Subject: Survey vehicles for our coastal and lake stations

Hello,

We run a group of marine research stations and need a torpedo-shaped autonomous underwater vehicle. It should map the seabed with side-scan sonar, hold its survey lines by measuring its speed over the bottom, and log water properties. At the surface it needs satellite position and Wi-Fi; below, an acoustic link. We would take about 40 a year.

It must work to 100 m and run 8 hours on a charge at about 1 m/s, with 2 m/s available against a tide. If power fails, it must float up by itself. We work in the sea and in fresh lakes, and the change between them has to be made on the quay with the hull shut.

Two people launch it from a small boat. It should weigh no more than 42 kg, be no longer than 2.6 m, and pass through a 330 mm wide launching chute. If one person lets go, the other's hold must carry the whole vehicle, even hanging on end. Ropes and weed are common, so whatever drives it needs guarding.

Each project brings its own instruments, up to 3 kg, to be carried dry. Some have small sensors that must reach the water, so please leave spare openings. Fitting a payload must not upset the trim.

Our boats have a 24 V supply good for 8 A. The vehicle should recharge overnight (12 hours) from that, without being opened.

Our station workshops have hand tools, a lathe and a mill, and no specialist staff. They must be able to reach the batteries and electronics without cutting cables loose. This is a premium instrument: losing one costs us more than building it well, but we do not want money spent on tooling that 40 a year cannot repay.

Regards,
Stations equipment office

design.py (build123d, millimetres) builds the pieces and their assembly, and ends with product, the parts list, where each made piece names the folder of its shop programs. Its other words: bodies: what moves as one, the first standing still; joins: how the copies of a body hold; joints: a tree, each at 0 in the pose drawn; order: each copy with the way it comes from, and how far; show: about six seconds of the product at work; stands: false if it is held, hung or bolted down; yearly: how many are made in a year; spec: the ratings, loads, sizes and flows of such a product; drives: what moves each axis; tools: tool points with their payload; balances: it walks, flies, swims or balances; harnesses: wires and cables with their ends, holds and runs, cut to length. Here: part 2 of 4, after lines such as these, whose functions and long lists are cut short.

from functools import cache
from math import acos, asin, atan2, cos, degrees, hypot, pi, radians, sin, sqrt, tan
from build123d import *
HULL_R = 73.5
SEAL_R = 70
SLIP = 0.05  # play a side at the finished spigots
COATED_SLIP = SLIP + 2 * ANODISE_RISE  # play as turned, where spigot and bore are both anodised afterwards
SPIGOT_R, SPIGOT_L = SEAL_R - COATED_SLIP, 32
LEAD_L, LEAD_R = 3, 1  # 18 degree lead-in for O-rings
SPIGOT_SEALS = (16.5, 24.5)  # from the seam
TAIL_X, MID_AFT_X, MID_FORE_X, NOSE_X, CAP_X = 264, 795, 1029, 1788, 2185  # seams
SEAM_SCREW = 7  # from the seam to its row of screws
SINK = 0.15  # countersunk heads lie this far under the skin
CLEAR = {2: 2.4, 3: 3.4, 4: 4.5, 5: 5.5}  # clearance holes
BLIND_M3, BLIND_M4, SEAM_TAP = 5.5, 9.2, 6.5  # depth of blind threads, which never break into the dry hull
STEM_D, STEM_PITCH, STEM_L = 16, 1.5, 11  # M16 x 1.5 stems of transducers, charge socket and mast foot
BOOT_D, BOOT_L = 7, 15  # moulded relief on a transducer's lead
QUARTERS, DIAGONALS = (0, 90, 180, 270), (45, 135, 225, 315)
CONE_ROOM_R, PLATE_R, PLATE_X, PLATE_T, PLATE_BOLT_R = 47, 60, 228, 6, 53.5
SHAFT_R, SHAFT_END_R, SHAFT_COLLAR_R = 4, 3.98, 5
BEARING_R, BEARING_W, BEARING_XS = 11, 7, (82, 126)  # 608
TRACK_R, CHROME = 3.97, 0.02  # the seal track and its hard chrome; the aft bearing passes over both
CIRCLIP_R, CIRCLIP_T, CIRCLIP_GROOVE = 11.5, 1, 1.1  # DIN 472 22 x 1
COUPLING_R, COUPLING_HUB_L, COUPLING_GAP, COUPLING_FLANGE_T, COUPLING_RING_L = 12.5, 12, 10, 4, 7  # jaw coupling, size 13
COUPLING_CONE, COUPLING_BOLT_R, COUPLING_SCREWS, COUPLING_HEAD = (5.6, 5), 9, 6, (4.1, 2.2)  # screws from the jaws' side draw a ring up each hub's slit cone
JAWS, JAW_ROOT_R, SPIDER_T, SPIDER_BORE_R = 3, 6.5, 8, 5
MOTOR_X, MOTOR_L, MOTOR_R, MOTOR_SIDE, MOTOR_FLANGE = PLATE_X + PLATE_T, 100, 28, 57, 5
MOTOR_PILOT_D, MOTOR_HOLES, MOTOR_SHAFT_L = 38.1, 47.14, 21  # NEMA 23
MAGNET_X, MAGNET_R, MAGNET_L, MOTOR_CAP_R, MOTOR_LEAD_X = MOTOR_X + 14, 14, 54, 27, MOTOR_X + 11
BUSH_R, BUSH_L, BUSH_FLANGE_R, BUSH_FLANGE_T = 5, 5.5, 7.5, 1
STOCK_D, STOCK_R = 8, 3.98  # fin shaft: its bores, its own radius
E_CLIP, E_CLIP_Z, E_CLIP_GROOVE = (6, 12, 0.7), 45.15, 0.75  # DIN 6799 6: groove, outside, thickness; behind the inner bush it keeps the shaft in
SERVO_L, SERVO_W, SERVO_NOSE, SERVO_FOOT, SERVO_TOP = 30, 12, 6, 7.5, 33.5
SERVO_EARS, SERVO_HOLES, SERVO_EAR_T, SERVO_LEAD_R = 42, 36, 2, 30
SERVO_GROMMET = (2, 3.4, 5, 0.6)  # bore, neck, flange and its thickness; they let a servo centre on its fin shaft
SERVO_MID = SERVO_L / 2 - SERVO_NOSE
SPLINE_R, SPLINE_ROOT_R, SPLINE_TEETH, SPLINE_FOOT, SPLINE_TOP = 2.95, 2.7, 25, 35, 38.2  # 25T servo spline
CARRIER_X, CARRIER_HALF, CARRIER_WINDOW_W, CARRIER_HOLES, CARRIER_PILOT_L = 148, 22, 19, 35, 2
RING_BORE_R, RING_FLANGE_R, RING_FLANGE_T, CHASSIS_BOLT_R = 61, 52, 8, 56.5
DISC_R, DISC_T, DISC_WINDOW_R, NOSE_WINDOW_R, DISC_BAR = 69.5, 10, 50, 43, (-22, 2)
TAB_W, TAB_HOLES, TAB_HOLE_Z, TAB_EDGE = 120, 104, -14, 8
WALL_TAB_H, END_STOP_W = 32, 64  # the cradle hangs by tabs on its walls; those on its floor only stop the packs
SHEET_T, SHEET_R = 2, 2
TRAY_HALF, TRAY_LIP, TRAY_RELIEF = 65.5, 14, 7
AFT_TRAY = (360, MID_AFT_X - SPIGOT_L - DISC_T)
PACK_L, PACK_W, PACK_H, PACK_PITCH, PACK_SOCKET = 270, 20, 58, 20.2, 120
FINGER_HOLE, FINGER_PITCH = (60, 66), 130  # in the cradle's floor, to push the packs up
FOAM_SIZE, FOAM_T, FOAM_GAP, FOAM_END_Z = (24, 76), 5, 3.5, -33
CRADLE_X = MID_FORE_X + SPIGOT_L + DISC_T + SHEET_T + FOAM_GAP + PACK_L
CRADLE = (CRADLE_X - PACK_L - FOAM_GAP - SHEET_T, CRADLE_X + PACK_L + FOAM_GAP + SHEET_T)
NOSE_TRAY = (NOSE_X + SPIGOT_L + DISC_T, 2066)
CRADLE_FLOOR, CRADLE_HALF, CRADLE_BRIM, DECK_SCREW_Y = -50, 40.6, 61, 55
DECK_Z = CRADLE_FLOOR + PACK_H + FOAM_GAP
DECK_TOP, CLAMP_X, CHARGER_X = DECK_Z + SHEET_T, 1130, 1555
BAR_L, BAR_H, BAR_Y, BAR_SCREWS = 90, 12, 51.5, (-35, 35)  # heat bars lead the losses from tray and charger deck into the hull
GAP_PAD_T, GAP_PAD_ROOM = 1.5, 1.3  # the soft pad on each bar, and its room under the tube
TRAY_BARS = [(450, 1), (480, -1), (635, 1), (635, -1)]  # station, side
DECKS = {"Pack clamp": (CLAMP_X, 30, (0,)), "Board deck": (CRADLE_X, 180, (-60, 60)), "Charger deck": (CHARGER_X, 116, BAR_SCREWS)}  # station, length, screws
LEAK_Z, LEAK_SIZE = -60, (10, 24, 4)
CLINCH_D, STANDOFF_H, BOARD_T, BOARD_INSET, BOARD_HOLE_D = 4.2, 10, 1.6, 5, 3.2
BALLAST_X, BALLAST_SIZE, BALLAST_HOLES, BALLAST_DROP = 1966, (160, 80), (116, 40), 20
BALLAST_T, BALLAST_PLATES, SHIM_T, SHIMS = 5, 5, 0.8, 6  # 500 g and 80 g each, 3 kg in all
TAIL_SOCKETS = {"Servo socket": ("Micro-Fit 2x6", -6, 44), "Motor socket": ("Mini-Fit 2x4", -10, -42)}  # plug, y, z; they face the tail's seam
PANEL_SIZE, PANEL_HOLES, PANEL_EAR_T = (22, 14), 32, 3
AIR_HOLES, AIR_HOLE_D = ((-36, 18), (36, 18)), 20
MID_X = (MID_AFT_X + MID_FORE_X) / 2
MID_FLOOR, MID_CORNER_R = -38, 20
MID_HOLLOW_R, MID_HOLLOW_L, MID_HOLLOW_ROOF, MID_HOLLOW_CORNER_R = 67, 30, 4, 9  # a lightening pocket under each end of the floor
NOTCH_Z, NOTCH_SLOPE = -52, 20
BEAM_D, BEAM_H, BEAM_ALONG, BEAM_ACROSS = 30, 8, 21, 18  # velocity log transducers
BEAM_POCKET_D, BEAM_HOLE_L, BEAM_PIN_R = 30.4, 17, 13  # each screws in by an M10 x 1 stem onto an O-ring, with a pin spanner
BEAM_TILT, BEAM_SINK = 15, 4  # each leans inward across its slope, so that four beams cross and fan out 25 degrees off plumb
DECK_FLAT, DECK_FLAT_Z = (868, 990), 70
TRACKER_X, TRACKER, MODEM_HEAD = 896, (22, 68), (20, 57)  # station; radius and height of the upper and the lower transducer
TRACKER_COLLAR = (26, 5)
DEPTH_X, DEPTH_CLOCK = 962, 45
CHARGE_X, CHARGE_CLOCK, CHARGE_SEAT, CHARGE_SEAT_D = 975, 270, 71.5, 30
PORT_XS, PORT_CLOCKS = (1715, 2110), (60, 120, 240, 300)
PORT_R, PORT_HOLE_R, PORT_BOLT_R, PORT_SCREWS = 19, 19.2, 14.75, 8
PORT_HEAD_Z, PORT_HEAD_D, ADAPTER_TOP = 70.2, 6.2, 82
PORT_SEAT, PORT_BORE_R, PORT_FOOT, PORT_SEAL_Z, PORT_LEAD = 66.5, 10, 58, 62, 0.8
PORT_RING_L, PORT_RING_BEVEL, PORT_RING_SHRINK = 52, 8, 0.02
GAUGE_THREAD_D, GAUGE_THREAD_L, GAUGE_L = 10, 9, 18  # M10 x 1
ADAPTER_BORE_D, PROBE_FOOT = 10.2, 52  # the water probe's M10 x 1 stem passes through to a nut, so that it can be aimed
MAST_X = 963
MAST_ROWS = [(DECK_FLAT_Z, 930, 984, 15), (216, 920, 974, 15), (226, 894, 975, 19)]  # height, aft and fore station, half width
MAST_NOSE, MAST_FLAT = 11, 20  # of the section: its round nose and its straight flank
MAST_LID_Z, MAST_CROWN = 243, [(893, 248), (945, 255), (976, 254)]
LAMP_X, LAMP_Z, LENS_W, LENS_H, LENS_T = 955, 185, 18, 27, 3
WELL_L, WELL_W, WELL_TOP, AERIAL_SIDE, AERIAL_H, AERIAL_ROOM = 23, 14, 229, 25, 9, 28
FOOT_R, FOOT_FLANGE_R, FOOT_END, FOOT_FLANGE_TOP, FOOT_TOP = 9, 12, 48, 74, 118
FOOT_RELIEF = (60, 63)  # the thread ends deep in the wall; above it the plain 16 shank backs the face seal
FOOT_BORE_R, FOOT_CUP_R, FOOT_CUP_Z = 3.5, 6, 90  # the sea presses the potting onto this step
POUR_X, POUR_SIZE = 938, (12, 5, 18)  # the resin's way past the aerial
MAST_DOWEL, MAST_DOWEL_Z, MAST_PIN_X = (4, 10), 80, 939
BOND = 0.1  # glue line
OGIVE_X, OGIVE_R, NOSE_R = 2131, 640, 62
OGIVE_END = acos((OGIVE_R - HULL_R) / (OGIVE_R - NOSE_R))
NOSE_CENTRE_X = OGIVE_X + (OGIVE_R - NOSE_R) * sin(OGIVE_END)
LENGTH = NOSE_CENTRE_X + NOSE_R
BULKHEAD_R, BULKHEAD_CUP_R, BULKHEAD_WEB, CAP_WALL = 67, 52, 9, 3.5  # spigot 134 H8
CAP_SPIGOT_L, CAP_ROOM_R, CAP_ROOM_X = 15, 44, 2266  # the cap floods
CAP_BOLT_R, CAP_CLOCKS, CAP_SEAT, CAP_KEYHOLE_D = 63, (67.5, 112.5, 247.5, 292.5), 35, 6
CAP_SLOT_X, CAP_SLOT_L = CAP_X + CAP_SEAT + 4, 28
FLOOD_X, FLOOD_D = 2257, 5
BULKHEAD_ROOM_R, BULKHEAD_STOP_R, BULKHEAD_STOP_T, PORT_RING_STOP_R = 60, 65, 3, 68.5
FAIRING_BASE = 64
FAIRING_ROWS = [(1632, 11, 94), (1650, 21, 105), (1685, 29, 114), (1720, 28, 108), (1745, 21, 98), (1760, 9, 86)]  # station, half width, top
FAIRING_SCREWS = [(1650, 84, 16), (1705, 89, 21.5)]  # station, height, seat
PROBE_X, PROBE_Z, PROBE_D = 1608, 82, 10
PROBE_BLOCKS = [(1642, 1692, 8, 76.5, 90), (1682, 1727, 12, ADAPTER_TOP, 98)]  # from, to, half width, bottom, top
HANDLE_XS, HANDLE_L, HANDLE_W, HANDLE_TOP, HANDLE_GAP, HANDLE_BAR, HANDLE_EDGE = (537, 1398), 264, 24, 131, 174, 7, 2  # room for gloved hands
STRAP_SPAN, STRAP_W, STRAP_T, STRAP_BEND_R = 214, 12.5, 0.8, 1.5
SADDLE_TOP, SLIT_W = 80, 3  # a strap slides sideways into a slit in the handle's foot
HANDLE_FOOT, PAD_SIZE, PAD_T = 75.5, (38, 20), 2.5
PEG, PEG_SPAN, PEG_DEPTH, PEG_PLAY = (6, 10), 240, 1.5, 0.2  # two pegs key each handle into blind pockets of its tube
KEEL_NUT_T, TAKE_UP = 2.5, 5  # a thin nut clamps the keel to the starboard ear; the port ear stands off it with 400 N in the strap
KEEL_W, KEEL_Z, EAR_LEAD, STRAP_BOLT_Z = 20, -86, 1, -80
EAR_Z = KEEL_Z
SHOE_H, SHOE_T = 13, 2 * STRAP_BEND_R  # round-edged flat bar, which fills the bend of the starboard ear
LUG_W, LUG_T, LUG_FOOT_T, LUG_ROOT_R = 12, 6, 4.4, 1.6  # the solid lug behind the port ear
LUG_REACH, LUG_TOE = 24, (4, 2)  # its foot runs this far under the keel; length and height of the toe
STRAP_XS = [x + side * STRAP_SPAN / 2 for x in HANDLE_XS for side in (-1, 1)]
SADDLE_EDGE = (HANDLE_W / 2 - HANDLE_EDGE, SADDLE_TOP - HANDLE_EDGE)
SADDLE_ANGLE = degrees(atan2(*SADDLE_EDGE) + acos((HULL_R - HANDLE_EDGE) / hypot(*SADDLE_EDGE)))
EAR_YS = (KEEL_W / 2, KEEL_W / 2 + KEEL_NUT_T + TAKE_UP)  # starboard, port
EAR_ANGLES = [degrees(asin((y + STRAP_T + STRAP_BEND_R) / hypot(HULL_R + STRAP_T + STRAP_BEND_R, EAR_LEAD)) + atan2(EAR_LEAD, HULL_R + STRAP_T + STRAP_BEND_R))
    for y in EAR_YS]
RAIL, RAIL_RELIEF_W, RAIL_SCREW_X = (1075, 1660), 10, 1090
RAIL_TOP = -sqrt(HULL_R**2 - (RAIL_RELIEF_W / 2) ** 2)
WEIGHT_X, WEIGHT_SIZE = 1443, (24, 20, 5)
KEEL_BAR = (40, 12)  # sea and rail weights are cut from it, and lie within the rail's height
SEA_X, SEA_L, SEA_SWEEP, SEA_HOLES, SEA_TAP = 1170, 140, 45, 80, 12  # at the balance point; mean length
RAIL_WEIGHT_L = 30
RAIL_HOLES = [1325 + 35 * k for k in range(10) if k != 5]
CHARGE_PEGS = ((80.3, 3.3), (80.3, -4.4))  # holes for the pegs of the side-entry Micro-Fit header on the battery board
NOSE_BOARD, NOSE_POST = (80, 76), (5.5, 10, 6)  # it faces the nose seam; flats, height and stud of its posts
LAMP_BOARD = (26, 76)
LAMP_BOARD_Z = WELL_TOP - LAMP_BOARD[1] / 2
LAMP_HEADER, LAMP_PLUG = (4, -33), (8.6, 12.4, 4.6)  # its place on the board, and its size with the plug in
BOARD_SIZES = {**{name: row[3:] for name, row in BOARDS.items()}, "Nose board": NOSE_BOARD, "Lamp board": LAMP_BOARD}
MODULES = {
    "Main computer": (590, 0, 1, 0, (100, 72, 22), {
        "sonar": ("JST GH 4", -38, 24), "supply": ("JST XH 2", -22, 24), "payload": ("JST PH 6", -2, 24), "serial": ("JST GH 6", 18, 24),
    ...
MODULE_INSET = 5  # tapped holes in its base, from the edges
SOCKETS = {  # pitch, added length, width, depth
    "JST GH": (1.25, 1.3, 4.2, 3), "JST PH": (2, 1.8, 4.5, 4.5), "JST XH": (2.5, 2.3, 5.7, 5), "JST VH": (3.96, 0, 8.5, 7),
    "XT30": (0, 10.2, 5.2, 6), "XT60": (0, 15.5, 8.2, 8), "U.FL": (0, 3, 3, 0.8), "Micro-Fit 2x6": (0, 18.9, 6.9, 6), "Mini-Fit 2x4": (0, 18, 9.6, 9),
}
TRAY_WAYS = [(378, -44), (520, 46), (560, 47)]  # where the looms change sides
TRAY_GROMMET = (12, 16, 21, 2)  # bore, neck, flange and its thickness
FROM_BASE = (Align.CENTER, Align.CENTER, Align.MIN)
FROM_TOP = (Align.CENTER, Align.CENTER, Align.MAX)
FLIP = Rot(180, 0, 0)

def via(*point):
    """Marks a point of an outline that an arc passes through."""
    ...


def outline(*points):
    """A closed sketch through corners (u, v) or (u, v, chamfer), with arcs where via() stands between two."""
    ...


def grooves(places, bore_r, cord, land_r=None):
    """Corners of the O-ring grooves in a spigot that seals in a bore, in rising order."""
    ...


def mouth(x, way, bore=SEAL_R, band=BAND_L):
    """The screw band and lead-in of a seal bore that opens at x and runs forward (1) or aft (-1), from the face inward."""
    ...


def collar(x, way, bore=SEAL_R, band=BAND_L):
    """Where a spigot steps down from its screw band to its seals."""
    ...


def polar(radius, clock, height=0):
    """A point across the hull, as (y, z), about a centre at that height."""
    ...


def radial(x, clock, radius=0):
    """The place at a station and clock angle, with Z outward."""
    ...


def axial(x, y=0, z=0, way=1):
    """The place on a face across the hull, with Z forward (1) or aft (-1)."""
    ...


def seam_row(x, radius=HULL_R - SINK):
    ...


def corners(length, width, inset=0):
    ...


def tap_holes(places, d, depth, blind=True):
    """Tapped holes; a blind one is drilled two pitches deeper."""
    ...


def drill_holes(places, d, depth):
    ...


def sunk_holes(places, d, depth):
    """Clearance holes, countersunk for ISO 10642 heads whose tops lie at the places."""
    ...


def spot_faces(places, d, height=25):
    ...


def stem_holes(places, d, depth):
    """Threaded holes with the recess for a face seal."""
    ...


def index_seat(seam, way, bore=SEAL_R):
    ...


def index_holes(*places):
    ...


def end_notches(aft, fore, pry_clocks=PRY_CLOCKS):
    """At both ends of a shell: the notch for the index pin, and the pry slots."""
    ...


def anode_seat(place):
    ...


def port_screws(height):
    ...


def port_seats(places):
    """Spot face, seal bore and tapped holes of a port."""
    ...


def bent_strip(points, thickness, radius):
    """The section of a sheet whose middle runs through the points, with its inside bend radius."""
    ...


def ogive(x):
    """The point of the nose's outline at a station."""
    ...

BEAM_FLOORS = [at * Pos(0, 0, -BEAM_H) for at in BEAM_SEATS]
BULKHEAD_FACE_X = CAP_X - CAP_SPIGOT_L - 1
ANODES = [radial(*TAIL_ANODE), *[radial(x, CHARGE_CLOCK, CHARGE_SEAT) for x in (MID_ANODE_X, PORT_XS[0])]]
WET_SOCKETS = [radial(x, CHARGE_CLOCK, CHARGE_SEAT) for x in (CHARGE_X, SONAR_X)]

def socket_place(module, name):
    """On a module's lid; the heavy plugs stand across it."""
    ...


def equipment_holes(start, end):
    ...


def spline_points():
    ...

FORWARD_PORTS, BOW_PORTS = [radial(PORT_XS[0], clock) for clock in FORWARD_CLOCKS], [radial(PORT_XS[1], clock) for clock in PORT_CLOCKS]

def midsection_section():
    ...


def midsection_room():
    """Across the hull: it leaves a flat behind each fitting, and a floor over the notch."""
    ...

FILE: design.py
def midsection_hollow():
    """Across the hull: the pocket between floor and skin, on either side of the notch."""
    with BuildSketch() as hollow:
        Circle(MID_HOLLOW_R)
        with Locations((0, MID_FLOOR - MID_HOLLOW_ROOF)):
            Rectangle(2 * HULL_R, HULL_R, align=(Align.CENTER, Align.MAX), mode=Mode.INTERSECT)
        fillet(hollow.vertices(), MID_HOLLOW_CORNER_R)
    return hollow.sketch


def make_midsection():
    reach, drop = 80 * cos(radians(NOTCH_SLOPE)), 80 * sin(radians(NOTCH_SLOPE))
    with BuildPart() as mid:
        revolve(midsection_section(), Axis.X)
        extrude(Plane.YZ.offset(MID_X) * midsection_room(), MID_FORE_X - MID_X, both=True, mode=Mode.SUBTRACT)
        for end, way in ((MID_AFT_X, 1), (MID_FORE_X, -1)):
            extrude(Plane.YZ.offset(end + way * SPIGOT_L) * midsection_hollow(), way * MID_HOLLOW_L, mode=Mode.SUBTRACT)
        extrude(Plane.XZ * outline((MID_X, NOTCH_Z), (MID_X + reach, NOTCH_Z - drop), (MID_X - reach, NOTCH_Z - drop)), HULL_R, both=True, mode=Mode.SUBTRACT)
        with Locations((sum(DECK_FLAT) / 2, 0, DECK_FLAT_Z)):
            Box(DECK_FLAT[1] - DECK_FLAT[0], HULL_R, 5, align=FROM_BASE, mode=Mode.SUBTRACT)
        spot_faces(BEAM_FLOORS, BEAM_POCKET_D, BEAM_H + 2 * BEAM_SINK + 0.5)
        stem_holes(BEAM_FLOORS, GAUGE_THREAD_D, BEAM_HOLE_L)
        stem_holes([radial(TRACKER_X, 0, DECK_FLAT_Z), radial(MAST_X, 0, DECK_FLAT_Z), *WET_SOCKETS], STEM_D, 16)
        drill_holes([radial(MAST_X, 0, DECK_FLAT_Z)], STEM_D + 2 * SLIP, 16)
        spot_faces(WET_SOCKETS, CHARGE_SEAT_D)
        anode_seat(ANODES[1])
        end_notches(MID_AFT_X, MID_FORE_X, ())
        drill_holes([radial(MAST_PIN_X, 0, DECK_FLAT_Z)], 3, 6)
        port_seats([radial(DEPTH_X, DEPTH_CLOCK)])
        sunk_holes(seam_row(MID_AFT_X + SEAM_SCREW) + seam_row(MID_FORE_X - SEAM_SCREW), 3, 5)
    return mid.part


def port_section(top=HULL_R + 0.2):
    return outline((PORT_FOOT, 0), (PORT_FOOT, PORT_BORE_R - COATED_SLIP, 0.6), *grooves([PORT_SEAL_Z], PORT_BORE_R, 2),
        (PORT_SEAT, PORT_BORE_R - COATED_SLIP), (PORT_SEAT, PORT_R, 0.3), (top, PORT_R), (top, 0))


def make_port_cover():
    with BuildPart() as cover:
        revolve(Plane.ZX * port_section(), Axis.Z)
        Cylinder(HULL_R, 3 * PORT_R, rotation=(0, 90, 0), mode=Mode.INTERSECT)  # flush with the hull
        spot_faces(port_screws(PORT_HEAD_Z), PORT_HEAD_D)
        spot_faces(port_screws(PORT_SEAT), CLEAR[3])
    return cover.part


def make_depth_cover():
    with BuildPart() as cover:
        add(make_port_cover())
        spot_faces([Pos(0, 0, PORT_FOOT)], 4)  # the water's way to the gauge
        stem_holes([Pos(0, 0, PORT_FOOT) * FLIP], GAUGE_THREAD_D, GAUGE_THREAD_L + 1.5)
        spot_faces([Pos(0, 0, PORT_FOOT)], GAUGE_THREAD_D - 1, GAUGE_THREAD_L + 3.5)
    return cover.part


def make_port_adapter():
    with BuildPart() as adapter:
        revolve(Plane.ZX * port_section(ADAPTER_TOP), Axis.Z)
        spot_faces(port_screws(PORT_HEAD_Z), PORT_HEAD_D)
        spot_faces(port_screws(PORT_SEAT), CLEAR[3])
        stem_holes([Pos(0, 0, ADAPTER_TOP)], STEM_D, STEM_L + 2.3)
        drill_holes([Pos(0, 0, ADAPTER_TOP)], STEM_D - STEM_PITCH, STEM_L + 5)
        spot_faces([Pos(0, 0, PORT_FOOT)], ADAPTER_BORE_D)
    return adapter.part


def nose_shell_section():
    plug, ring = CAP_X - SPIGOT_L, PORT_XS[1] + PORT_RING_L / 2
    rib = plug - BULKHEAD_STOP_T
    return outline(
        (NOSE_X, HULL_R, 0.3), (OGIVE_X, HULL_R), via(*ogive(plug)), ogive(CAP_X - 2 * SEAM_SCREW), ogive(CAP_X), *mouth(CAP_X, -1, BULKHEAD_R),
        (plug, BULKHEAD_R), (plug, BULKHEAD_STOP_R), (rib, BULKHEAD_STOP_R), (rib, PORT_RING_STOP_R), (ring, PORT_RING_STOP_R), (ring, SEAL_R),
        *mouth(NOSE_X, 1)[::-1])


CAP_ROW_X, CAP_ROW_R = ogive(CAP_X - SEAM_SCREW)
CAP_ROW = [at * Rot(0, degrees(asin((CAP_ROW_X - OGIVE_X) / OGIVE_R)), 0) * Pos(0, 0, -SINK) for at in seam_row(CAP_ROW_X, CAP_ROW_R)]


def make_nose_shell():
    with BuildPart() as shell:
        revolve(Rot(15, 0, 0) * nose_shell_section(), Axis.X)
        sunk_holes(seam_row(NOSE_X + SEAM_SCREW) + CAP_ROW, 3, 6)
        port_seats(BOW_PORTS)
        end_notches(NOSE_X, CAP_X)
    return shell.part


def bulkhead_section():
    aft, web = CAP_X - SPIGOT_L, BULKHEAD_FACE_X - BULKHEAD_WEB
    return outline(
        (web, 0), (web, BULKHEAD_ROOM_R), (aft, BULKHEAD_ROOM_R, 0.5), (aft, BULKHEAD_R - COATED_SLIP, 1),
        *grooves([CAP_X - s for s in SPIGOT_SEALS], BULKHEAD_R, 3.5), *collar(CAP_X, -1, BULKHEAD_R)[::-1], (CAP_X, BULKHEAD_R + LEAD_R - COATED_SLIP, 0.3),
        (CAP_X, BULKHEAD_CUP_R, 1), (BULKHEAD_FACE_X, BULKHEAD_CUP_R), (BULKHEAD_FACE_X, 0))


def make_bulkhead():
    with BuildPart() as bulkhead:
        revolve(bulkhead_section(), Axis.X)
        tap_holes(CAP_ROW, 3, CAP_WALL + SEAM_TAP)
        index_holes(index_seat(CAP_X, -1, BULKHEAD_R))
        tap_holes([axial(CAP_X, *polar(CAP_BOLT_R, clock)) for clock in CAP_CLOCKS], 3, 6)
        stem_holes([axial(BULKHEAD_FACE_X)], GAUGE_THREAD_D, BULKHEAD_WEB)  # M10 x 1, for the relief valve
    return bulkhead.part


def nose_cap_section():
    blend, pilot = OGIVE_X + OGIVE_R * sin(OGIVE_END), BULKHEAD_CUP_R - 0.3
    return outline(
        (CAP_X - CAP_SPIGOT_L, CAP_ROOM_R, 0.5), (CAP_X - CAP_SPIGOT_L, pilot, 1), (CAP_X, pilot), ogive(CAP_X), via(*ogive((CAP_X + blend) / 2)), ogive(blend),
        via(NOSE_CENTRE_X + NOSE_R * sin(pi / 4), NOSE_R * cos(pi / 4)), (LENGTH, 0), (CAP_ROOM_X, 0), (CAP_ROOM_X, CAP_ROOM_R))


def make_nose_cap():
    with BuildPart() as cap:
        revolve(nose_cap_section(), Axis.X)
        seats = [axial(CAP_X + CAP_SEAT, *polar(CAP_BOLT_R, clock)) for clock in CAP_CLOCKS]
        spot_faces(seats, CAP_KEYHOLE_D, 70)
        with BuildSketch(*[radial(CAP_SLOT_X + CAP_SLOT_L / 2, clock, CAP_BOLT_R) for clock in CAP_CLOCKS]):
            SlotCenterToCenter(CAP_SLOT_L, CAP_KEYHOLE_D)  # opens the key's way, so that no feather edge is left
        extrude(amount=10, mode=Mode.SUBTRACT)
        drill_holes(seats, CLEAR[3], CAP_SEAT)
        drill_holes([radial(FLOOD_X, clock, HULL_R) for clock in QUARTERS], FLOOD_D, 35)
    return cap.part


# Mast

def mast_section(height, aft, fore, half):
    front, back = fore - MAST_NOSE * half / MAST_ROWS[0][3], fore - MAST_NOSE - MAST_FLAT
    with BuildSketch(Plane.XY.offset(height)) as section:
        with BuildLine():
            Spline((front, -half), (fore, 0), (front, half), tangents=((1, 0), (-1, 0)))
            Line((front, half), (back, half))
            Spline((back, half), (aft + 4, half * 0.45), (aft, 0), (aft + 4, -half * 0.45), (back, -half), tangents=((-1, 0), (1, 0)))
            Line((back, -half), (front, -half))
        make_face()
    return section.sketch


LENS_SEATS = [Pos(LAMP_X, 0, LAMP_Z) * Rot(clock, 0, 0) * Pos(0, 0, MAST_ROWS[0][3] - LENS_T) for clock in (90, 270)]
MAST_DOWELS = [Pos(MAST_X, 0, MAST_DOWEL_Z) * Rot(clock, 0, 0) * Pos(0, 0, MAST_ROWS[0][3] - MAST_DOWEL[1]) for clock in (90, 270)]


@cache
def mast_room():
    """The well for board and leads, the lamps' windows and the aerial's room."""
    with BuildPart() as room:
        with Locations((MAST_X, 0, FOOT_TOP)):
            Cone(FOOT_R - 2, 2, 6, align=FROM_BASE)
        with BuildSketch(Pos(LAMP_X, 0, FOOT_TOP + 2)):
            RectangleRounded(WELL_L, WELL_W, 2)
        extrude(amount=WELL_TOP - FOOT_TOP)
        with Locations((LAMP_X, 0, LAMP_BOARD_Z - LAMP_BOARD[1] / 2)):
            Box(LAMP_BOARD[0] + 0.5, BOARD_T + 0.4, LAMP_BOARD[1] + 2, align=FROM_BASE)
        with BuildSketch(Pos(LAMP_X - 2, 0, WELL_TOP)):
            RectangleRounded(AERIAL_ROOM + 4, AERIAL_ROOM, 5)
        extrude(amount=MAST_LID_Z - WELL_TOP)
        with Locations((POUR_X, 0, MAST_LID_Z)):
            Box(*POUR_SIZE, align=FROM_TOP)
        with BuildSketch(*LENS_SEATS):
            SlotOverall(LENS_H - 4, LENS_W - 3, rotation=90)
        extrude(amount=-WELL_W / 2)
    return room.part


def make_mast():
    room = mast_room()
    with BuildPart() as mast:
        loft([mast_section(*row) for row in (*MAST_ROWS, (MAST_LID_Z, *MAST_ROWS[-1][1:]))], ruled=True)
        bore, step = FOOT_R + BOND, FOOT_FLANGE_TOP + 0.4
        socket_side = outline((DECK_FLAT_Z, 0), (DECK_FLAT_Z, FOOT_FLANGE_R + 0.3), (step, FOOT_FLANGE_R + 0.3), (step, bore, 1), (FOOT_TOP, bore), (FOOT_TOP, 0))
        revolve(Pos(MAST_X, 0) * (Plane.ZX * socket_side), Axis((MAST_X, 0, 0), (0, 0, 1)), mode=Mode.SUBTRACT)
        drill_holes([Pos(MAST_PIN_X, 0, DECK_FLAT_Z + 7)], 3.3, 7)
        add(room, mode=Mode.SUBTRACT)
        with BuildSketch(*LENS_SEATS):
            SlotOverall(LENS_H + 0.4, LENS_W + 0.4, rotation=90)
        extrude(amount=LENS_T + 1, mode=Mode.SUBTRACT)
        spot_faces(MAST_DOWELS, MAST_DOWEL[0] + 2 * BOND)
    return mast.part


def make_mast_potting():
    """It leaves no air in the mast, and plugs the foot round the leads: a broken mast lets no water into the hull."""
    room, inside = mast_room(), [PLACES["Lamp board"][0] * make_lamp_board(), PLACES["Aerial"][0] * make_aerial(), make_mast_lid()]
    with BuildPart() as potting:
        add(room)
        with Locations((MAST_X, 0, FOOT_TOP)):
            Cylinder(FOOT_CUP_R, FOOT_TOP - FOOT_CUP_Z, align=FROM_TOP)
            Cylinder(FOOT_BORE_R, FOOT_TOP - FOOT_END, align=FROM_TOP)
        add(inside, mode=Mode.SUBTRACT)
        with Locations(PLACES["Lamp board"][0] * Pos(*LAMP_HEADER, BOARD_T)):
            Box(*LAMP_PLUG, align=FROM_BASE, mode=Mode.SUBTRACT)
    return potting.part


def make_mast_lid():
    aft, crest, fore = MAST_CROWN
    with BuildPart() as lid:
        extrude(mast_section(MAST_LID_Z, *MAST_ROWS[-1][1:]), 20, dir=(0, 0, 1))
        extrude(Plane.XZ * outline(aft, via(*crest), fore, (fore[0], 270), (aft[0], 270)), 30, both=True, mode=Mode.SUBTRACT)
        fillet(lid.faces().filter_by(GeomType.CYLINDER).sort_by(SortBy.AREA)[-1].edges(), 2.5)
        with BuildSketch(Pos(LAMP_X - 2, 0, MAST_LID_Z)):
            RectangleRounded(AERIAL_ROOM + 3.6, AERIAL_ROOM - 0.4, 5)  # locates it, and keeps the aerial down
        extrude(amount=WELL_TOP + AERIAL_H + 0.3 - MAST_LID_Z)
    return lid.part


def make_lens():
    with BuildPart() as lens:
        with BuildSketch():
            SlotOverall(LENS_H, LENS_W, rotation=90)
        extrude(amount=LENS_T)
    return lens.part


def mast_foot_section():
    shank, (low, high) = STEM_D / 2, FOOT_RELIEF
    return outline(
        (FOOT_END, FOOT_BORE_R, 0.5), (FOOT_END, shank, 1), (low, shank), (low, shank - 1), (high, shank - 1), (high, shank), (DECK_FLAT_Z, shank),
        (DECK_FLAT_Z, FOOT_FLANGE_R), (FOOT_FLANGE_TOP, FOOT_FLANGE_R, 0.5), (FOOT_FLANGE_TOP, FOOT_R), (FOOT_TOP, FOOT_R, 1), (FOOT_TOP, FOOT_CUP_R),
        (FOOT_CUP_Z, FOOT_CUP_R), (FOOT_CUP_Z, FOOT_BORE_R))


def make_mast_foot():
    with BuildPart() as foot:
        revolve(Plane.ZX * mast_foot_section(), Axis.Z)
        spot_faces([Pos(-MAST_X, 0) * at for at in MAST_DOWELS], MAST_DOWEL[0])
    return foot.part


# Outside fittings

FAIRING_SEATS = [Pos(x, 0, z) * Rot(clock, 0, 0) * Pos(0, 0, seat) for clock in (90, 270) for x, z, seat in FAIRING_SCREWS]


def make_fairing():
    with BuildPart() as fairing:
        for x, half, top in FAIRING_ROWS:
            with BuildSketch(Plane((x, 0, FAIRING_BASE), x_dir=(0, 0, -1), z_dir=(1, 0, 0))):
                Ellipse(top - FAIRING_BASE, half)
        loft()
        fillet(fairing.faces().sort_by(Axis.X)[-1].edges(), 3)
        spot_faces([axial(PROBE_X)], 2 * HULL_R + 0.6, 200)  # it sits on the hull
        drill_holes([Pos(PORT_XS[0], 0, ADAPTER_TOP + 0.4)], 2 * PORT_R + 1, 20)
        for aft, fore, half, _, top in (*PROBE_BLOCKS, (PROBE_X, PROBE_BLOCKS[0][0], PROBE_D / 2, 0, PROBE_Z)):
            with Locations(((aft + fore) / 2, 0, top + 0.3)):
                Box(fore - aft + 1, 2 * half + 0.3, 40, align=FROM_TOP, mode=Mode.SUBTRACT)
        spot_faces([axial(PROBE_X, 0, PROBE_Z + 0.3)], PROBE_D + 0.3, 40)
        spot_faces(FAIRING_SEATS, 6.6)
        drill_holes(FAIRING_SEATS, CLEAR[3], 12)
    return fairing.part


SLIT_END = STRAP_SPAN / 2 + STRAP_W / 2 + 0.25
PEG_SEATS = [Pos(side * PEG_SPAN / 2, 0, HANDLE_FOOT) * FLIP for side in (-1, 1)]
PEG_GRIP = HULL_R - PEG_DEPTH + PEG[1] - HANDLE_FOOT


def handle_side(slit=True):
    gap, under = HANDLE_GAP / 2, HANDLE_TOP - HANDLE_BAR
    toe, shoulder, corner = (HANDLE_L / 2 + 3, HANDLE_FOOT), (HANDLE_L / 2 - 26, HANDLE_TOP - 8), (gap, under - 5)
    with BuildSketch() as side:
        add(outline((gap, HANDLE_FOOT), toe, shoulder, via(0, HANDLE_TOP), (-shoulder[0], shoulder[1]), (-toe[0], HANDLE_FOOT),
                    (-gap, HANDLE_FOOT), (-gap, corner[1]), via(0, under), corner))
        for (x, z), radius in ((shoulder, 60), (corner, 11), (toe, HANDLE_EDGE + 0.2)):
            fillet([side.vertices().sort_by_distance((way * x, z))[0] for way in (-1, 1)], radius)
        if slit:
            with GridLocations(2 * gap, 0, 2, 1), Locations((0, SADDLE_TOP + SLIT_W / 2)):
                SlotCenterToCenter(2 * (SLIT_END - gap), SLIT_W, mode=Mode.SUBTRACT)
    return side.sketch


def make_handle():
    with BuildPart() as handle:
        extrude(Plane.XZ * handle_side(), HANDLE_W / 2, both=True)
        fillet(handle.faces().filter_by(Axis.Y).edges(), HANDLE_EDGE)
        drill_holes(PEG_SEATS, PEG[0], PEG_GRIP)
    return handle.part


def make_handle_pad():
    with BuildPart() as pad:
        with BuildSketch():
            RectangleRounded(*PAD_SIZE, 3)
            with GridLocations(PEG_SPAN - STRAP_SPAN, 0, 2, 1):
                Circle((PEG[0] + PEG_PLAY) / 2, mode=Mode.SUBTRACT)  # it fits either way round
        extrude(amount=PAD_T)
    return pad.part


def ear_centre(angle):
    """The centre of the bend at an ear, as if to starboard, a short straight past the end of the strap's hoop."""
    return tuple((radial(0, 180 - angle, HULL_R + STRAP_T + STRAP_BEND_R) * Pos(0, -EAR_LEAD)).position)[1:]


def strap_half(out, angle):
    """From an ear up to the handle's saddle; out is the distance from the strap's inner face."""
    hull, edge, ear = HULL_R + out, HANDLE_EDGE + out, STRAP_BEND_R + STRAP_T - out
    y, z = ear_centre(angle)
    root = polar(ear, -angle, z)
    knee = [(u - SADDLE_EDGE[0], v) for u, v in (polar(edge, share * SADDLE_ANGLE, SADDLE_EDGE[1]) for share in (1, 0.5, 0))]
    return [(y + ear, EAR_Z), (y + ear, z), via(y + ear * cos(pi / 4), z + ear * sin(pi / 4)), (y + root[0], root[1]),
            polar(hull, 180 - angle), via(*polar(hull, 90)), polar(hull, SADDLE_ANGLE), knee[0], via(*knee[1]), knee[2]]


def strap_side(out):
    """One face of a strap, from the starboard ear over the saddle to the port ear."""
    starboard, port = (strap_half(out, angle) for angle in EAR_ANGLES)
    return [*starboard, *[via(-p[1][0], p[1][1]) if p[0] == "via" else (-p[0], p[1]) for p in port[::-1]]]

def make_strap():
    """Its 316 is quarter-hard banding"""
    with BuildPart() as strap:
        extrude(Plane.YZ * outline(*strap_side(0), *strap_side(STRAP_T)[::-1]), STRAP_W / 2, both=True)
        with Locations((0, 0, STRAP_BOLT_Z)):
            Cylinder(CLEAR[5] / 2, 3 * KEEL_W, rotation=(90, 0, 0), mode=Mode.SUBTRACT)
    return strap.part


def make_strap_shoe():
    """Z runs along the strap's bolt, from the ear outward."""
    with BuildPart() as shoe:
        with BuildSketch(Plane.YZ), Locations((0, SHOE_T / 2)):
            SlotOverall(SHOE_H, SHOE_T)
        extrude(amount=STRAP_W / 2, both=True)
        Hole(CLEAR[5] / 2)
    return shoe.part


def strap_lug_side():
    """Across the hull. Its nose fills the bend of the port ear, and its back falls away under the strap."""
    face, (_, bend_z), radius = EAR_YS[1] + STRAP_T, ear_centre(EAR_ANGLES[1]), STRAP_BEND_R
    back, tip, instep, top = face + LUG_T, face - LUG_REACH, EAR_Z - LUG_ROOT_R, bend_z + radius
    toe, sole = tip + LUG_TOE[0], instep - LUG_FOOT_T
    with BuildSketch() as side:
        add(outline((face, bend_z), via(face + radius * (1 - cos(pi / 4)), bend_z + radius * sin(pi / 4)), (face + radius, top), (back, top, 0.5), (back, sole, 2),
                    (face - 2 * LUG_ROOT_R, sole), (tip, KEEL_Z - LUG_TOE[1], 0.5), (tip, KEEL_Z, 0.5), (toe, KEEL_Z), (face, instep)))
        fillet(side.vertices().sort_by_distance((face, instep))[0], LUG_ROOT_R)
    return side.sketch


def make_strap_lug():
    """The strap pulls over its nose, and its toe slides on the keel and takes the moment: the strap is in plain tension, and the bolt isn't bent."""
    with BuildPart() as lug:
        extrude(Plane.YZ * strap_lug_side(), LUG_W / 2, both=True)
        drill_holes([LUG_BACK], CLEAR[5], LUG_T)
    return lug.part


def keel_side(x, out=0):
    return Pos(x, -KEEL_W / 2 - out, STRAP_BOLT_Z) * Rot(90, 0, 0)


def keel_port(x, out=0):
    return keel_side(x, -KEEL_W - out) * FLIP


LUG_BACK = keel_port(0, KEEL_NUT_T + TAKE_UP + STRAP_T + LUG_T)
SEA_SCREW_XS = [SEA_X + side * SEA_HOLES / 2 for side in (-1, 1)]


def make_trim_rail():
    with BuildPart() as rail:
        with Locations((sum(RAIL) / 2, 0, RAIL_TOP)):
            Box(RAIL[1] - RAIL[0], KEEL_W, RAIL_TOP - KEEL_Z, align=FROM_TOP)
            Box(RAIL[1] - RAIL[0], RAIL_RELIEF_W, 1, align=FROM_TOP, mode=Mode.SUBTRACT)  # it bears on two edges
        drill_holes([keel_side(x) for x in STRAP_XS[2:] + SEA_SCREW_XS], CLEAR[5], KEEL_W)
        tap_holes([keel_side(RAIL_SCREW_X)], 3, 9)
        tap_holes([radial(WEIGHT_X, 180, -KEEL_Z)], 4, RAIL_TOP - KEEL_Z, blind=False)
        tap_holes([keel_port(x) for x in RAIL_HOLES], 4, KEEL_W, blind=False)
    return rail.part


def make_trim_weight():
    with BuildPart() as weight:
        with BuildSketch():
            RectangleRounded(*WEIGHT_SIZE[:2], 8)
        extrude(amount=WEIGHT_SIZE[2])
        sunk_holes([Pos(0, 0, WEIGHT_SIZE[2] - SINK)], 4, WEIGHT_SIZE[2])
    return weight.part


def make_rail_weight():
    """100 g in water; moved along the rail, the three trim 35 kg mm either way"""
    with BuildPart() as weight:
        Box(RAIL_WEIGHT_L, *KEEL_BAR[::-1], align=FROM_BASE)
        Hole(CLEAR[4] / 2)
    return weight.part


def sea_bar(side):
    """On the rail's port (1) or starboard (-1) flank, with its fore end swept to shed weed."""
    width, height = KEEL_BAR
    aft, fore, sweep_back = SEA_X - SEA_L / 2, SEA_X + SEA_L / 2, width / 2 * tan(radians(SEA_SWEEP))
    inner, outer = side * KEEL_W / 2, side * (KEEL_W / 2 + width)
    plan = outline((aft, inner), (fore + sweep_back, inner), (fore - sweep_back, outer), (aft, outer))
    extrude(Pos(0, 0, STRAP_BOLT_Z) * plan, height / 2, both=True)


def make_sea_weight():
    """The pair comes off for fresh water by two screws, with the hull shut"""
    with BuildPart() as weight:
        sea_bar(-1)
        tap_holes([keel_side(x) * FLIP for x in SEA_SCREW_XS], 5, SEA_TAP)
    return weight.part


def make_port_sea_weight():
    with BuildPart() as weight:
        sea_bar(1)
        drill_holes([keel_port(x, KEEL_BAR[0]) for x in SEA_SCREW_XS], CLEAR[5], KEEL_BAR[0])
    return weight.part


# Chassis

DISC_TAPS = [(-TAB_HOLES / 2, TAB_HOLE_Z), (TAB_HOLES / 2, TAB_HOLE_Z), (0, LEAK_Z)]
NOSE_TAPS = corners(*NOSE_BOARD, BOARD_INSET)


def disc_windows(radius):
    with BuildSketch() as windows:
        Circle(radius)
        with Locations((0, sum(DISC_BAR) / 2)):
            Rectangle(2 * DISC_R, DISC_BAR[1] - DISC_BAR[0], mode=Mode.SUBTRACT)
        fillet(windows.vertices(), 6)
    return windows.sketch


def make_support_disc(window_r=DISC_WINDOW_R):
    with BuildPart() as disc:
        Cylinder(DISC_R, DISC_T, align=FROM_BASE)
        chamfer(disc.edges().sort_by(Axis.Z)[-1], 1)
        extrude(disc_windows(window_r), DISC_T, dir=(0, 0, 1), mode=Mode.SUBTRACT)
        drill_holes([Pos(*polar(CHASSIS_BOLT_R, clock), DISC_T) for clock in DIAGONALS], CLEAR[4], DISC_T)
        tap_holes([Pos(*p, DISC_T) for p in DISC_TAPS], 4, DISC_T, blind=False)
    return disc.part


def make_nose_disc():
    """The nose tray's first disc, which carries the nose board."""
    with BuildPart() as disc:
        add(make_support_disc(NOSE_WINDOW_R))
        tap_holes([Pos(*p, DISC_T) for p in NOSE_TAPS], 3, DISC_T, blind=False)
    return disc.part


PANEL_SPOTS = [(-y, z) for _, y, z in TAIL_SOCKETS.values()]
PANEL_TAPS = [(u + side * PANEL_HOLES / 2, v) for u, v in PANEL_SPOTS for side in (-1, 1)]


def socket_windows():
    with BuildSketch() as windows:
        with Locations(*PANEL_SPOTS):
            RectangleRounded(PANEL_SIZE[0] + 0.6, PANEL_SIZE[1] + 0.6, 2.5)
    return windows.sketch


def make_socket_disc():
    """The aft tray's last disc, 86 inside the tube's mouth: the tail plugs into it."""
    with BuildPart() as disc:
        Cylinder(DISC_R, DISC_T, align=FROM_BASE)
        chamfer(disc.edges().sort_by(Axis.Z)[-1], 1)
        extrude(socket_windows(), DISC_T, dir=(0, 0, 1), mode=Mode.SUBTRACT)
        drill_holes([Pos(*p, DISC_T) for p in AIR_HOLES], AIR_HOLE_D, DISC_T)
        tap_holes([Pos(*p, DISC_T) for p in DISC_TAPS], 4, DISC_T, blind=False)
        tap_holes([Pos(*p, DISC_T) for p in PANEL_TAPS], 3, DISC_T, blind=False)
    return disc.part


def bar_face(level):
    """The sloped face of a heat bar that stands to port at that height, with Z toward the tube."""
    radius = SEAL_R - GAP_PAD_ROOM
    return radial(0, -degrees(acos((level + BAR_H / 2) / radius)), radius)


def bar_corners(level):
    _, y, z = bar_face(level).position
    lean = BAR_H / 2 * z / y
    return [(BAR_Y, level), (y + lean, level), (y - lean, level + BAR_H), (BAR_Y, level + BAR_H)]


def bar_screws(height):
    return [Pos(x, DECK_SCREW_Y, height) for x in BAR_SCREWS]


def make_heat_bar(level=0):
    with BuildPart() as bar:
        extrude(Plane.YZ * outline(*bar_corners(level)), BAR_L / 2, both=True)
        drill_holes(bar_screws(level + BAR_H), CLEAR[3], BAR_H)
    return bar.part


def make_charger_heat_bar():
    return make_heat_bar(DECK_TOP)


HEAT_BARS, CHARGER_BARS = ([Pos(x, 0) * Rot(0, 0, 90 - 90 * side) for x, side in bars] for bars in (TRAY_BARS, [(CHARGER_X, 1), (CHARGER_X, -1)]))
BAR_SEATS = [at * screw for at in HEAT_BARS for screw in bar_screws(0)]


def make_channel(aft, fore, across, floor, tab_end, tab_w):
    """A channel between two discs, with a tab turned over at each end; across and floor follow the middle of the sheet."""
    with BuildPart() as channel:
        extrude(Plane.YZ.offset((aft + fore) / 2) * bent_strip(across, SHEET_T, SHEET_R), (fore - aft) / 2 - TRAY_RELIEF, both=True)
        extrude(Plane.XZ * tabbed_strip(aft, fore, floor, tab_end), tab_w / 2, both=True)
    return channel.part


def tabbed_strip(aft, fore, level, tab_end):
    first, last = aft + SHEET_T / 2, fore - SHEET_T / 2
    return bent_strip([(first, tab_end), (first, level), (last, level), (last, tab_end)], SHEET_T, SHEET_R)


def tab_holes(aft, fore):
    drill_holes([axial(fore, side * TAB_HOLES / 2, TAB_HOLE_Z) for side in (-1, 1)], CLEAR[4], fore - aft)


def make_tray(aft, fore):
    side, floor = TRAY_HALF - SHEET_T / 2, -SHEET_T / 2
    with BuildPart() as tray:
        add(make_channel(aft, fore, [(-side, -TRAY_LIP), (-side, floor), (side, floor), (side, -TRAY_LIP)], floor, TAB_HOLE_Z - TAB_EDGE, TAB_W))
        tab_holes(aft, fore)
        equipment_holes(aft, fore)
    return tray.part


def make_aft_tray():
    with BuildPart() as tray:
        add(make_tray(*AFT_TRAY))
        drill_holes([Pos(*p) for p in TRAY_WAYS], TRAY_GROMMET[1], SHEET_T)
        drill_holes(BAR_SEATS, CLINCH_D, SHEET_T)
    return tray.part


BALLAST_SEATS = [Pos(BALLAST_X + x, y) for x, y in corners(*BALLAST_HOLES)]


def make_nose_tray():
    with BuildPart() as tray:
        add(make_tray(*NOSE_TRAY))
        drill_holes(BALLAST_SEATS, CLEAR[5], SHEET_T)
    return tray.part


DECK_SEATS = [Pos(x + along, side * DECK_SCREW_Y, DECK_Z) for x, _, screws in DECKS.values() for along in screws for side in (-1, 1)]


def make_battery_cradle():
    wall, floor, brim = CRADLE_HALF + SHEET_T / 2, CRADLE_FLOOR - SHEET_T / 2, DECK_Z - SHEET_T / 2
    with BuildPart() as cradle:
        add(make_channel(*CRADLE, [(-CRADLE_BRIM, brim), (-wall, brim), (-wall, floor), (wall, floor), (wall, brim), (CRADLE_BRIM, brim)], floor,
            TAB_HOLE_Z + TAB_EDGE, END_STOP_W))
        for side in (-1, 1):
            extrude(Pos(0, 0, TAB_HOLE_Z) * tabbed_strip(*CRADLE, side * wall, side * TAB_W / 2), WALL_TAB_H / 2, both=True)
        tab_holes(*CRADLE)
        drill_holes(DECK_SEATS, CLINCH_D, SHEET_T)
        with BuildSketch(Pos(CRADLE_X, 0, CRADLE_FLOOR)), GridLocations(FINGER_PITCH, 0, 4, 1):
            RectangleRounded(*FINGER_HOLE, 8)
        extrude(amount=-SHEET_T, mode=Mode.SUBTRACT)
    return cradle.part


def make_pack_pad():
    with BuildPart() as pad:
        with BuildSketch():
            RectangleRounded(*FOAM_SIZE, 3)
        extrude(amount=FOAM_T)
    return pad.part


def make_deck(name):
    x, length, screws = DECKS[name]
    with BuildPart() as deck:
        with BuildSketch(Pos(x, 0, DECK_Z)):
            RectangleRounded(length, 2 * CRADLE_BRIM, 4)
            with Locations(*[(along, side * DECK_SCREW_Y) for along in screws for side in (-1, 1)]):
                Circle(CLEAR[3] / 2, mode=Mode.SUBTRACT)
        extrude(amount=SHEET_T)
        equipment_holes(x - length / 2, x + length / 2)
    return deck.part


def make_charger_deck():
    return make_deck("Charger deck")


def make_board_deck():
    return make_deck("Board deck")


def make_pack_clamp():
    return make_deck("Pack clamp")


def make_nose_weight(thickness=BALLAST_T):
    """Plates and shims come out as payload goes in, on the same four screws."""
    with BuildPart() as weight:
        with BuildSketch():
            RectangleRounded(*BALLAST_SIZE, 4)
            with Locations(*corners(*BALLAST_HOLES)):
                Circle(CLEAR[5] / 2, mode=Mode.SUBTRACT)
        extrude(amount=thickness)
    return weight.part


def make_nose_shim():
    return make_nose_weight(SHIM_T)


def make_board(name):
    size = BOARD_SIZES[name]
    with BuildPart() as board:
        with BuildSketch():
            Rectangle(*size)
            with Locations(*corners(*size, BOARD_INSET)):
                Circle(BOARD_HOLE_D / 2, mode=Mode.SUBTRACT)
        extrude(amount=BOARD_T)
    return board.part


def make_control_board():
    return make_board("Control board")


def make_power_board():
    return make_board("Power board")


def make_battery_board():
    with BuildPart() as board:
        add(make_board("Battery board"))
        drill_holes([Pos(*p, BOARD_T) for p in CHARGE_PEGS], 3, BOARD_T)
    return board.part


def make_charger_board():
    return make_board("Charger board")


def make_nose_board():
    return make_board("Nose board")


def make_lamp_board():
    with BuildPart() as board:
        Box(*LAMP_BOARD, BOARD_T, align=FROM_BASE)
    return board.part


# Bought parts

@cache
def make_screw(name):
    """A socket screw by its standard's name, such as ISO7380 M3x8."""
    standard, size = name.split()
    d, length = map(float, size[1:].split("x"))
    cap, button = {2: 1.9, 3: 2.75, 4: 3.5, 5: 4.25}[d], 0.95 * d
    head, top, key = {
        "ISO4762": ([(0, d / 2), (0, cap), (d, cap, d / 10)], d, 0.8 * d),
        "ISO7380": ([(0, d / 2), (0, button), (0.08 * d, button), via(0.37 * d, 0.73 * d), (0.55 * d, 0.42 * d)], 0.55 * d, 0.63 * d),
        "ISO10642": ([(-0.62 * d, d / 2), (0, 1.12 * d)], 0, 0.63 * d),
        "ISO4026": ([(0, d / 2)], 0, 0.5 * d),
    }[standard]
    with BuildPart() as screw:
        revolve(Plane.ZX * outline((-length, 0), (-length, d / 2, 0.12 * d), *head, (top, 0)), Axis.Z)
        with BuildSketch(Plane.XY.offset(top)):
            RegularPolygon(key / 2, 6, major_radius=False)
        extrude(amount=-0.42 * d, mode=Mode.SUBTRACT)
    return screw.part


def make_sleeve(outside, bore, height, base=0):
    """Washers, spacers, inserts and standoffs."""
    with BuildPart() as sleeve:
        with BuildSketch(Plane.XY.offset(base)):
            Circle(outside / 2)
            Circle(bore / 2, mode=Mode.SUBTRACT)
        extrude(amount=height)
    return sleeve.part


def make_lock_nut(d, flats, body, height):
    with BuildPart() as nut:
        with BuildSketch():
            RegularPolygon(flats / 2, 6, major_radius=False)
        extrude(amount=body)
        Cylinder(0.45 * flats, height, align=FROM_BASE)
        Hole(d / 2)
    return nut.part


def make_thin_nut(d, flats, height):
    with BuildPart() as nut:
        with BuildSketch():
            RegularPolygon(flats / 2, 6, major_radius=False)
            Circle(d / 2, mode=Mode.SUBTRACT)
        extrude(amount=height)
    return nut.part


def make_grommet(bore, neck, flange, lip, panel):
    with BuildPart() as grommet:
        with Locations((0, 0, lip / 2), (0, 0, -panel - lip / 2)):
            Cylinder(flange / 2, lip)
        fillet(grommet.edges().filter_by(GeomType.CIRCLE), 0.4 * lip)
        Cylinder(neck / 2, panel, align=FROM_TOP)
        Hole(bore / 2)
    return grommet.part


def make_board_post():
    flats, height, stud = NOSE_POST
    with BuildPart() as post:
        with BuildSketch():
            RegularPolygon(flats / 2, 6, major_radius=False)
        extrude(amount=height)
        Cylinder(1.5, stud, align=FROM_TOP)
        drill_holes([Pos(0, 0, height)], 3, stud)
    return post.part


def make_clinch_nut():
    with BuildPart() as nut:
        Cylinder(3.15, 1.5, align=FROM_BASE)
        Cylinder(CLINCH_D / 2, 0.9, align=FROM_TOP)
        Hole(1.5)
    return nut.part


def make_pin(d, length):
    with BuildPart() as pin:
        Cylinder(d / 2, length, align=FROM_BASE)
        chamfer(pin.edges().filter_by(GeomType.CIRCLE), d / 10)
    return pin.part


def make_o_ring(name):
    bore, cord = map(float, name.split()[1].split("x"))
    with BuildPart() as ring:
        Torus((bore + cord) / 2, cord / 2)
    return ring.part


def make_e_clip():
    groove, outside, thickness = E_CLIP
    with BuildPart() as clip:
        with BuildSketch():
            Circle(outside / 2)
            Circle(groove / 2, mode=Mode.SUBTRACT)
            with PolarLocations(groove / 2 - 0.4, 2, 30, 240):
                Circle(1.7, mode=Mode.SUBTRACT)  # between its three prongs
            Rectangle(0.88 * groove, outside, align=(Align.CENTER, Align.MAX), mode=Mode.SUBTRACT)
        extrude(amount=thickness)
    return clip.part


def make_circlip():
    with BuildPart() as clip:
        with BuildSketch():
            Circle(CIRCLIP_R + 2)
            with Locations((0, -0.5)):
                Circle(CIRCLIP_R - 2, mode=Mode.SUBTRACT)
            with Locations((0, -CIRCLIP_R)):
                Rectangle(13, 10)  # the lugs
            Circle(CIRCLIP_R, mode=Mode.INTERSECT)
            Rectangle(5.1, 2 * CIRCLIP_R, align=(Align.CENTER, Align.MAX), mode=Mode.SUBTRACT)
            with Locations((-4.5, -8.4), (4.5, -8.4)):
                Circle(1, mode=Mode.SUBTRACT)
        extrude(amount=CIRCLIP_T)
    return clip.part


def make_lip_seal():
    """Its open side, with the spring, is at +Z. The room between the two is packed with grease."""
    with BuildPart() as seal:
        revolve(Plane.ZX * outline((0, 5.5), (0, BEARING_R, 0.5), (BEARING_W, BEARING_R, 0.5), (BEARING_W, 9.2), (2, 9.2), (2, 6.1), (6.6, 6.6), (6.6, 5.6),
            (5, TRACK_R), (2, 5.4)), Axis.Z)
    return seal.part


def make_fin_bush():
    with BuildPart() as bush:
        revolve(Plane.ZX * outline((BUSH_FLANGE_T - BUSH_L, STOCK_D / 2), (BUSH_FLANGE_T - BUSH_L, BUSH_R, 0.3), (0, BUSH_R), (0, BUSH_FLANGE_R),
            (BUSH_FLANGE_T, BUSH_FLANGE_R), (BUSH_FLANGE_T, STOCK_D / 2, 0.3)), Axis.Z)
    return bush.part


SERVO_SOCKET = axial(SERVO_L - SERVO_NOSE, 0, SERVO_LEAD_R) * Rot(0, 0, 90)


def make_servo_case():
    with BuildPart() as case:
        with BuildSketch(Pos(SERVO_MID, 0, SERVO_FOOT)):
            RectangleRounded(SERVO_L, SERVO_W, 1)
        extrude(amount=SERVO_TOP - SERVO_FOOT)
        with BuildSketch(Pos(SERVO_MID, 0, CARRIER_HALF + SERVO_GROMMET[3])):
            RectangleRounded(SERVO_EARS, SERVO_W, 1.5)
            with GridLocations(SERVO_HOLES, 0, 2, 1):
                Circle(SERVO_GROMMET[1] / 2, mode=Mode.SUBTRACT)
        extrude(amount=SERVO_EAR_T)
        with BuildSketch(Pos(2.5, 0, SERVO_TOP)):
            SlotOverall(15, 10)  # the gear cover
        extrude(amount=SPLINE_FOOT - SERVO_TOP)
        drill_holes([Pos(0, 0, SPLINE_FOOT)], 2 * SPLINE_R + 0.2, 6)
        with Locations(SERVO_SOCKET):
            socket("JST PH 3")
    return case.part


def make_servo_output():
    with BuildPart() as output:
        with BuildSketch(Plane.XY.offset(SPLINE_FOOT)):
            Polygon(*spline_points(), align=None)
        extrude(amount=SPLINE_TOP - SPLINE_FOOT)
        with Locations((0, 0, SPLINE_FOOT)):
            Cylinder(SPLINE_R + 0.05, 5.9, align=FROM_TOP)
    return output.part


def make_motor_stator():
    end = MOTOR_X + MOTOR_L
    with BuildPart() as stator:
        with BuildSketch(Plane.YZ.offset(MOTOR_X)):
            RectangleRounded(MOTOR_SIDE, MOTOR_SIDE, 4)
            with GridLocations(MOTOR_HOLES, MOTOR_HOLES, 2, 2):
                Circle(CLEAR[4] / 2, mode=Mode.SUBTRACT)
        extrude(amount=MOTOR_FLANGE)
        revolve(outline((MOTOR_X - 1.6, 0), (MOTOR_X - 1.6, MOTOR_PILOT_D / 2 - 0.02, 0.3), (MOTOR_X, MOTOR_PILOT_D / 2 - 0.02), (MOTOR_X, MOTOR_R),
            (end - 20, MOTOR_R), (end - 20, MOTOR_CAP_R), (end, MOTOR_CAP_R, 2), (end, 0)), Axis.X)
        spot_faces([axial(PLATE_X)], 2 * SHAFT_R + 0.1, MOTOR_L - 6)
        spot_faces([axial(MAGNET_X - 1)], 2 * MAGNET_R + 1, MAGNET_L + 2)
    return stator.part


def make_motor_rotor():
    with BuildPart() as rotor:
        revolve(outline((MOTOR_X - MOTOR_SHAFT_L, 0), (MOTOR_X - MOTOR_SHAFT_L, SHAFT_R, 0.5), (MOTOR_X + MOTOR_L - 12.1, SHAFT_R),
            (MOTOR_X + MOTOR_L - 12.1, 0)), Axis.X)
        with Locations(axial(MAGNET_X)):
            Cylinder(MAGNET_R, MAGNET_L, align=FROM_BASE)
    return rotor.part


def jaws(count):
    """The jaws of one hub, or of both, seen along the shaft."""
    half, far = 90 / JAWS / 2, COUPLING_R + 2
    wedge = outline((0, 0), polar(far, half), polar(far, -half))
    with BuildSketch() as sketch:
        with PolarLocations(0, count):
            add(wedge)
        Circle(COUPLING_R, mode=Mode.INTERSECT)
        Circle(JAW_ROOT_R, mode=Mode.SUBTRACT)
    return sketch.sketch


def coupling_screws(height):
    return [Pos(*polar(COUPLING_BOLT_R, (k + 0.5) * 360 / COUPLING_SCREWS), height) for k in range(COUPLING_SCREWS)]


def coupling_cone(mode):
    with Locations((0, 0, -COUPLING_HUB_L)):
        Cone(*COUPLING_CONE[::-1], COUPLING_HUB_L - COUPLING_FLANGE_T, align=FROM_BASE, mode=mode)


def make_coupling():
    """One of its two hubs, with the jaws toward +Z."""
    with BuildPart() as hub:
        Cylinder(COUPLING_R, COUPLING_FLANGE_T, align=FROM_TOP)
        extrude(jaws(JAWS), (COUPLING_GAP + SPIDER_T) / 2, dir=(0, 0, 1))
        chamfer(hub.edges().group_by(Axis.Z)[-1].filter_by(GeomType.LINE), 1)  # leads the jaws into the spider
        coupling_cone(Mode.ADD)
        Hole(SHAFT_R)
        chamfer(hub.edges().group_by(Axis.Z)[0].sort_by(SortBy.RADIUS)[0], 0.3)
        with Locations((0, 0, -COUPLING_FLANGE_T)), PolarLocations(0, 2, 0, 180):
            Box(2 * JAW_ROOT_R, 0.6, COUPLING_HUB_L, align=FROM_TOP, mode=Mode.SUBTRACT)  # the slits
        drill_holes(coupling_screws(0), *COUPLING_HEAD)
        drill_holes(coupling_screws(0), CLEAR[2], COUPLING_FLANGE_T)
    return hub.part


def make_clamping_ring():
    with BuildPart() as ring:
        with Locations((0, 0, -COUPLING_HUB_L)):
            Cylinder(COUPLING_R, COUPLING_RING_L, align=FROM_BASE)
        chamfer(ring.edges().filter_by(GeomType.CIRCLE), 0.5)
        coupling_cone(Mode.SUBTRACT)
        tap_holes(coupling_screws(0), 2, COUPLING_HUB_L, blind=False)
    return ring.part


def make_coupling_spider():
    with BuildPart() as spider:
        Cylinder(COUPLING_R - 0.2, SPIDER_T)
        extrude(jaws(2 * JAWS), SPIDER_T, both=True, mode=Mode.SUBTRACT)
        Cylinder(JAW_ROOT_R - 0.5, COUPLING_GAP)  # spaces the hubs
        Hole(SPIDER_BORE_R)
    return spider.part


def socket(plug):
    """The hollow of a socket for that plug, at the current places."""
    family, pins = (plug[:6], int(plug[7:])) if plug.startswith("JST") else (plug, 0)
    pitch, added, width, depth = SOCKETS[family]
    Box(pitch * pins + added + 0.3, width + 0.3, depth + 0.2, align=FROM_TOP, mode=Mode.SUBTRACT)
    if family.startswith("XT"):
        with GridLocations(added / 2, 0, 2, 1):
            Cylinder(added / 8, depth + 0.2, align=FROM_TOP)  # its two pins


def make_module(name):
    (length, width, height), sockets = MODULES[name][4:]
    with BuildPart() as module:
        with BuildSketch():
            RectangleRounded(length, width, 3)
        extrude(amount=height)
        chamfer(module.edges().group_by(Axis.Z)[-1], 0.8)
        with Locations(*[(0, side * width / 2, z) for side in (-1, 1) for z in range(4, height - 3, 3)]):
            Box(length - 18, 3, 1.5, mode=Mode.SUBTRACT)  # cooling ribs
        for key, (plug, _, _) in sockets.items():
            with Locations(socket_place(name, key)):
                socket(plug)
        spot_faces([Pos(*p) for p in corners(length, width, MODULE_INSET)], 3, 7.5)
    return module.part


def make_battery_pack():
    """X runs from the middle of the cradle outward."""
    with BuildPart() as pack:
        with BuildSketch(Plane.YZ):
            RectangleRounded(PACK_W, PACK_H, 3, align=(Align.CENTER, Align.MIN))
        extrude(amount=PACK_L)
        with Locations((PACK_SOCKET, 0, PACK_H)):
            socket("JST VH 3")
    return pack.part


def make_transducer(radius, height):
    with BuildPart() as transducer:
        Cylinder(radius, height, align=FROM_BASE)
        fillet(transducer.edges().sort_by(Axis.Z)[-1], 4)
        Cylinder(STEM_D / 2, STEM_L, align=FROM_TOP)
        Cylinder(BOOT_D / 2, STEM_L + BOOT_L, align=FROM_TOP)
    return transducer.part


def make_upper_transducer():
    with BuildPart() as transducer:
        Cylinder(*TRACKER_COLLAR, align=FROM_BASE)
        chamfer(transducer.edges().sort_by(Axis.Z)[-1], 1)
        add(make_transducer(*TRACKER))
    return transducer.part


def make_log_transducer():
    """Ceramic and lead are potted in a titanium cup and its stem."""
    with BuildPart() as puck:
        Cylinder(BEAM_D / 2, BEAM_H, align=FROM_BASE)
        chamfer(puck.edges().filter_by(GeomType.CIRCLE), 0.5)
        Cylinder(GAUGE_THREAD_D / 2, GAUGE_THREAD_L, align=FROM_TOP)
        drill_holes([Pos(side * BEAM_PIN_R, 0, BEAM_H) for side in (-1, 1)], 2, 3)
    return puck.part


def make_depth_gauge():
    with BuildPart() as gauge:
        with BuildSketch():
            RegularPolygon(8, 6, major_radius=False)
        extrude(amount=-6)
        Cylinder(9, 1.5, align=FROM_TOP)  # the sealing face
        Cylinder(7, GAUGE_L, align=FROM_TOP)
        Cylinder(GAUGE_THREAD_D / 2, GAUGE_THREAD_L, align=FROM_BASE)
        drill_holes([Pos(0, 0, GAUGE_THREAD_L)], 3, 5)
    return gauge.part
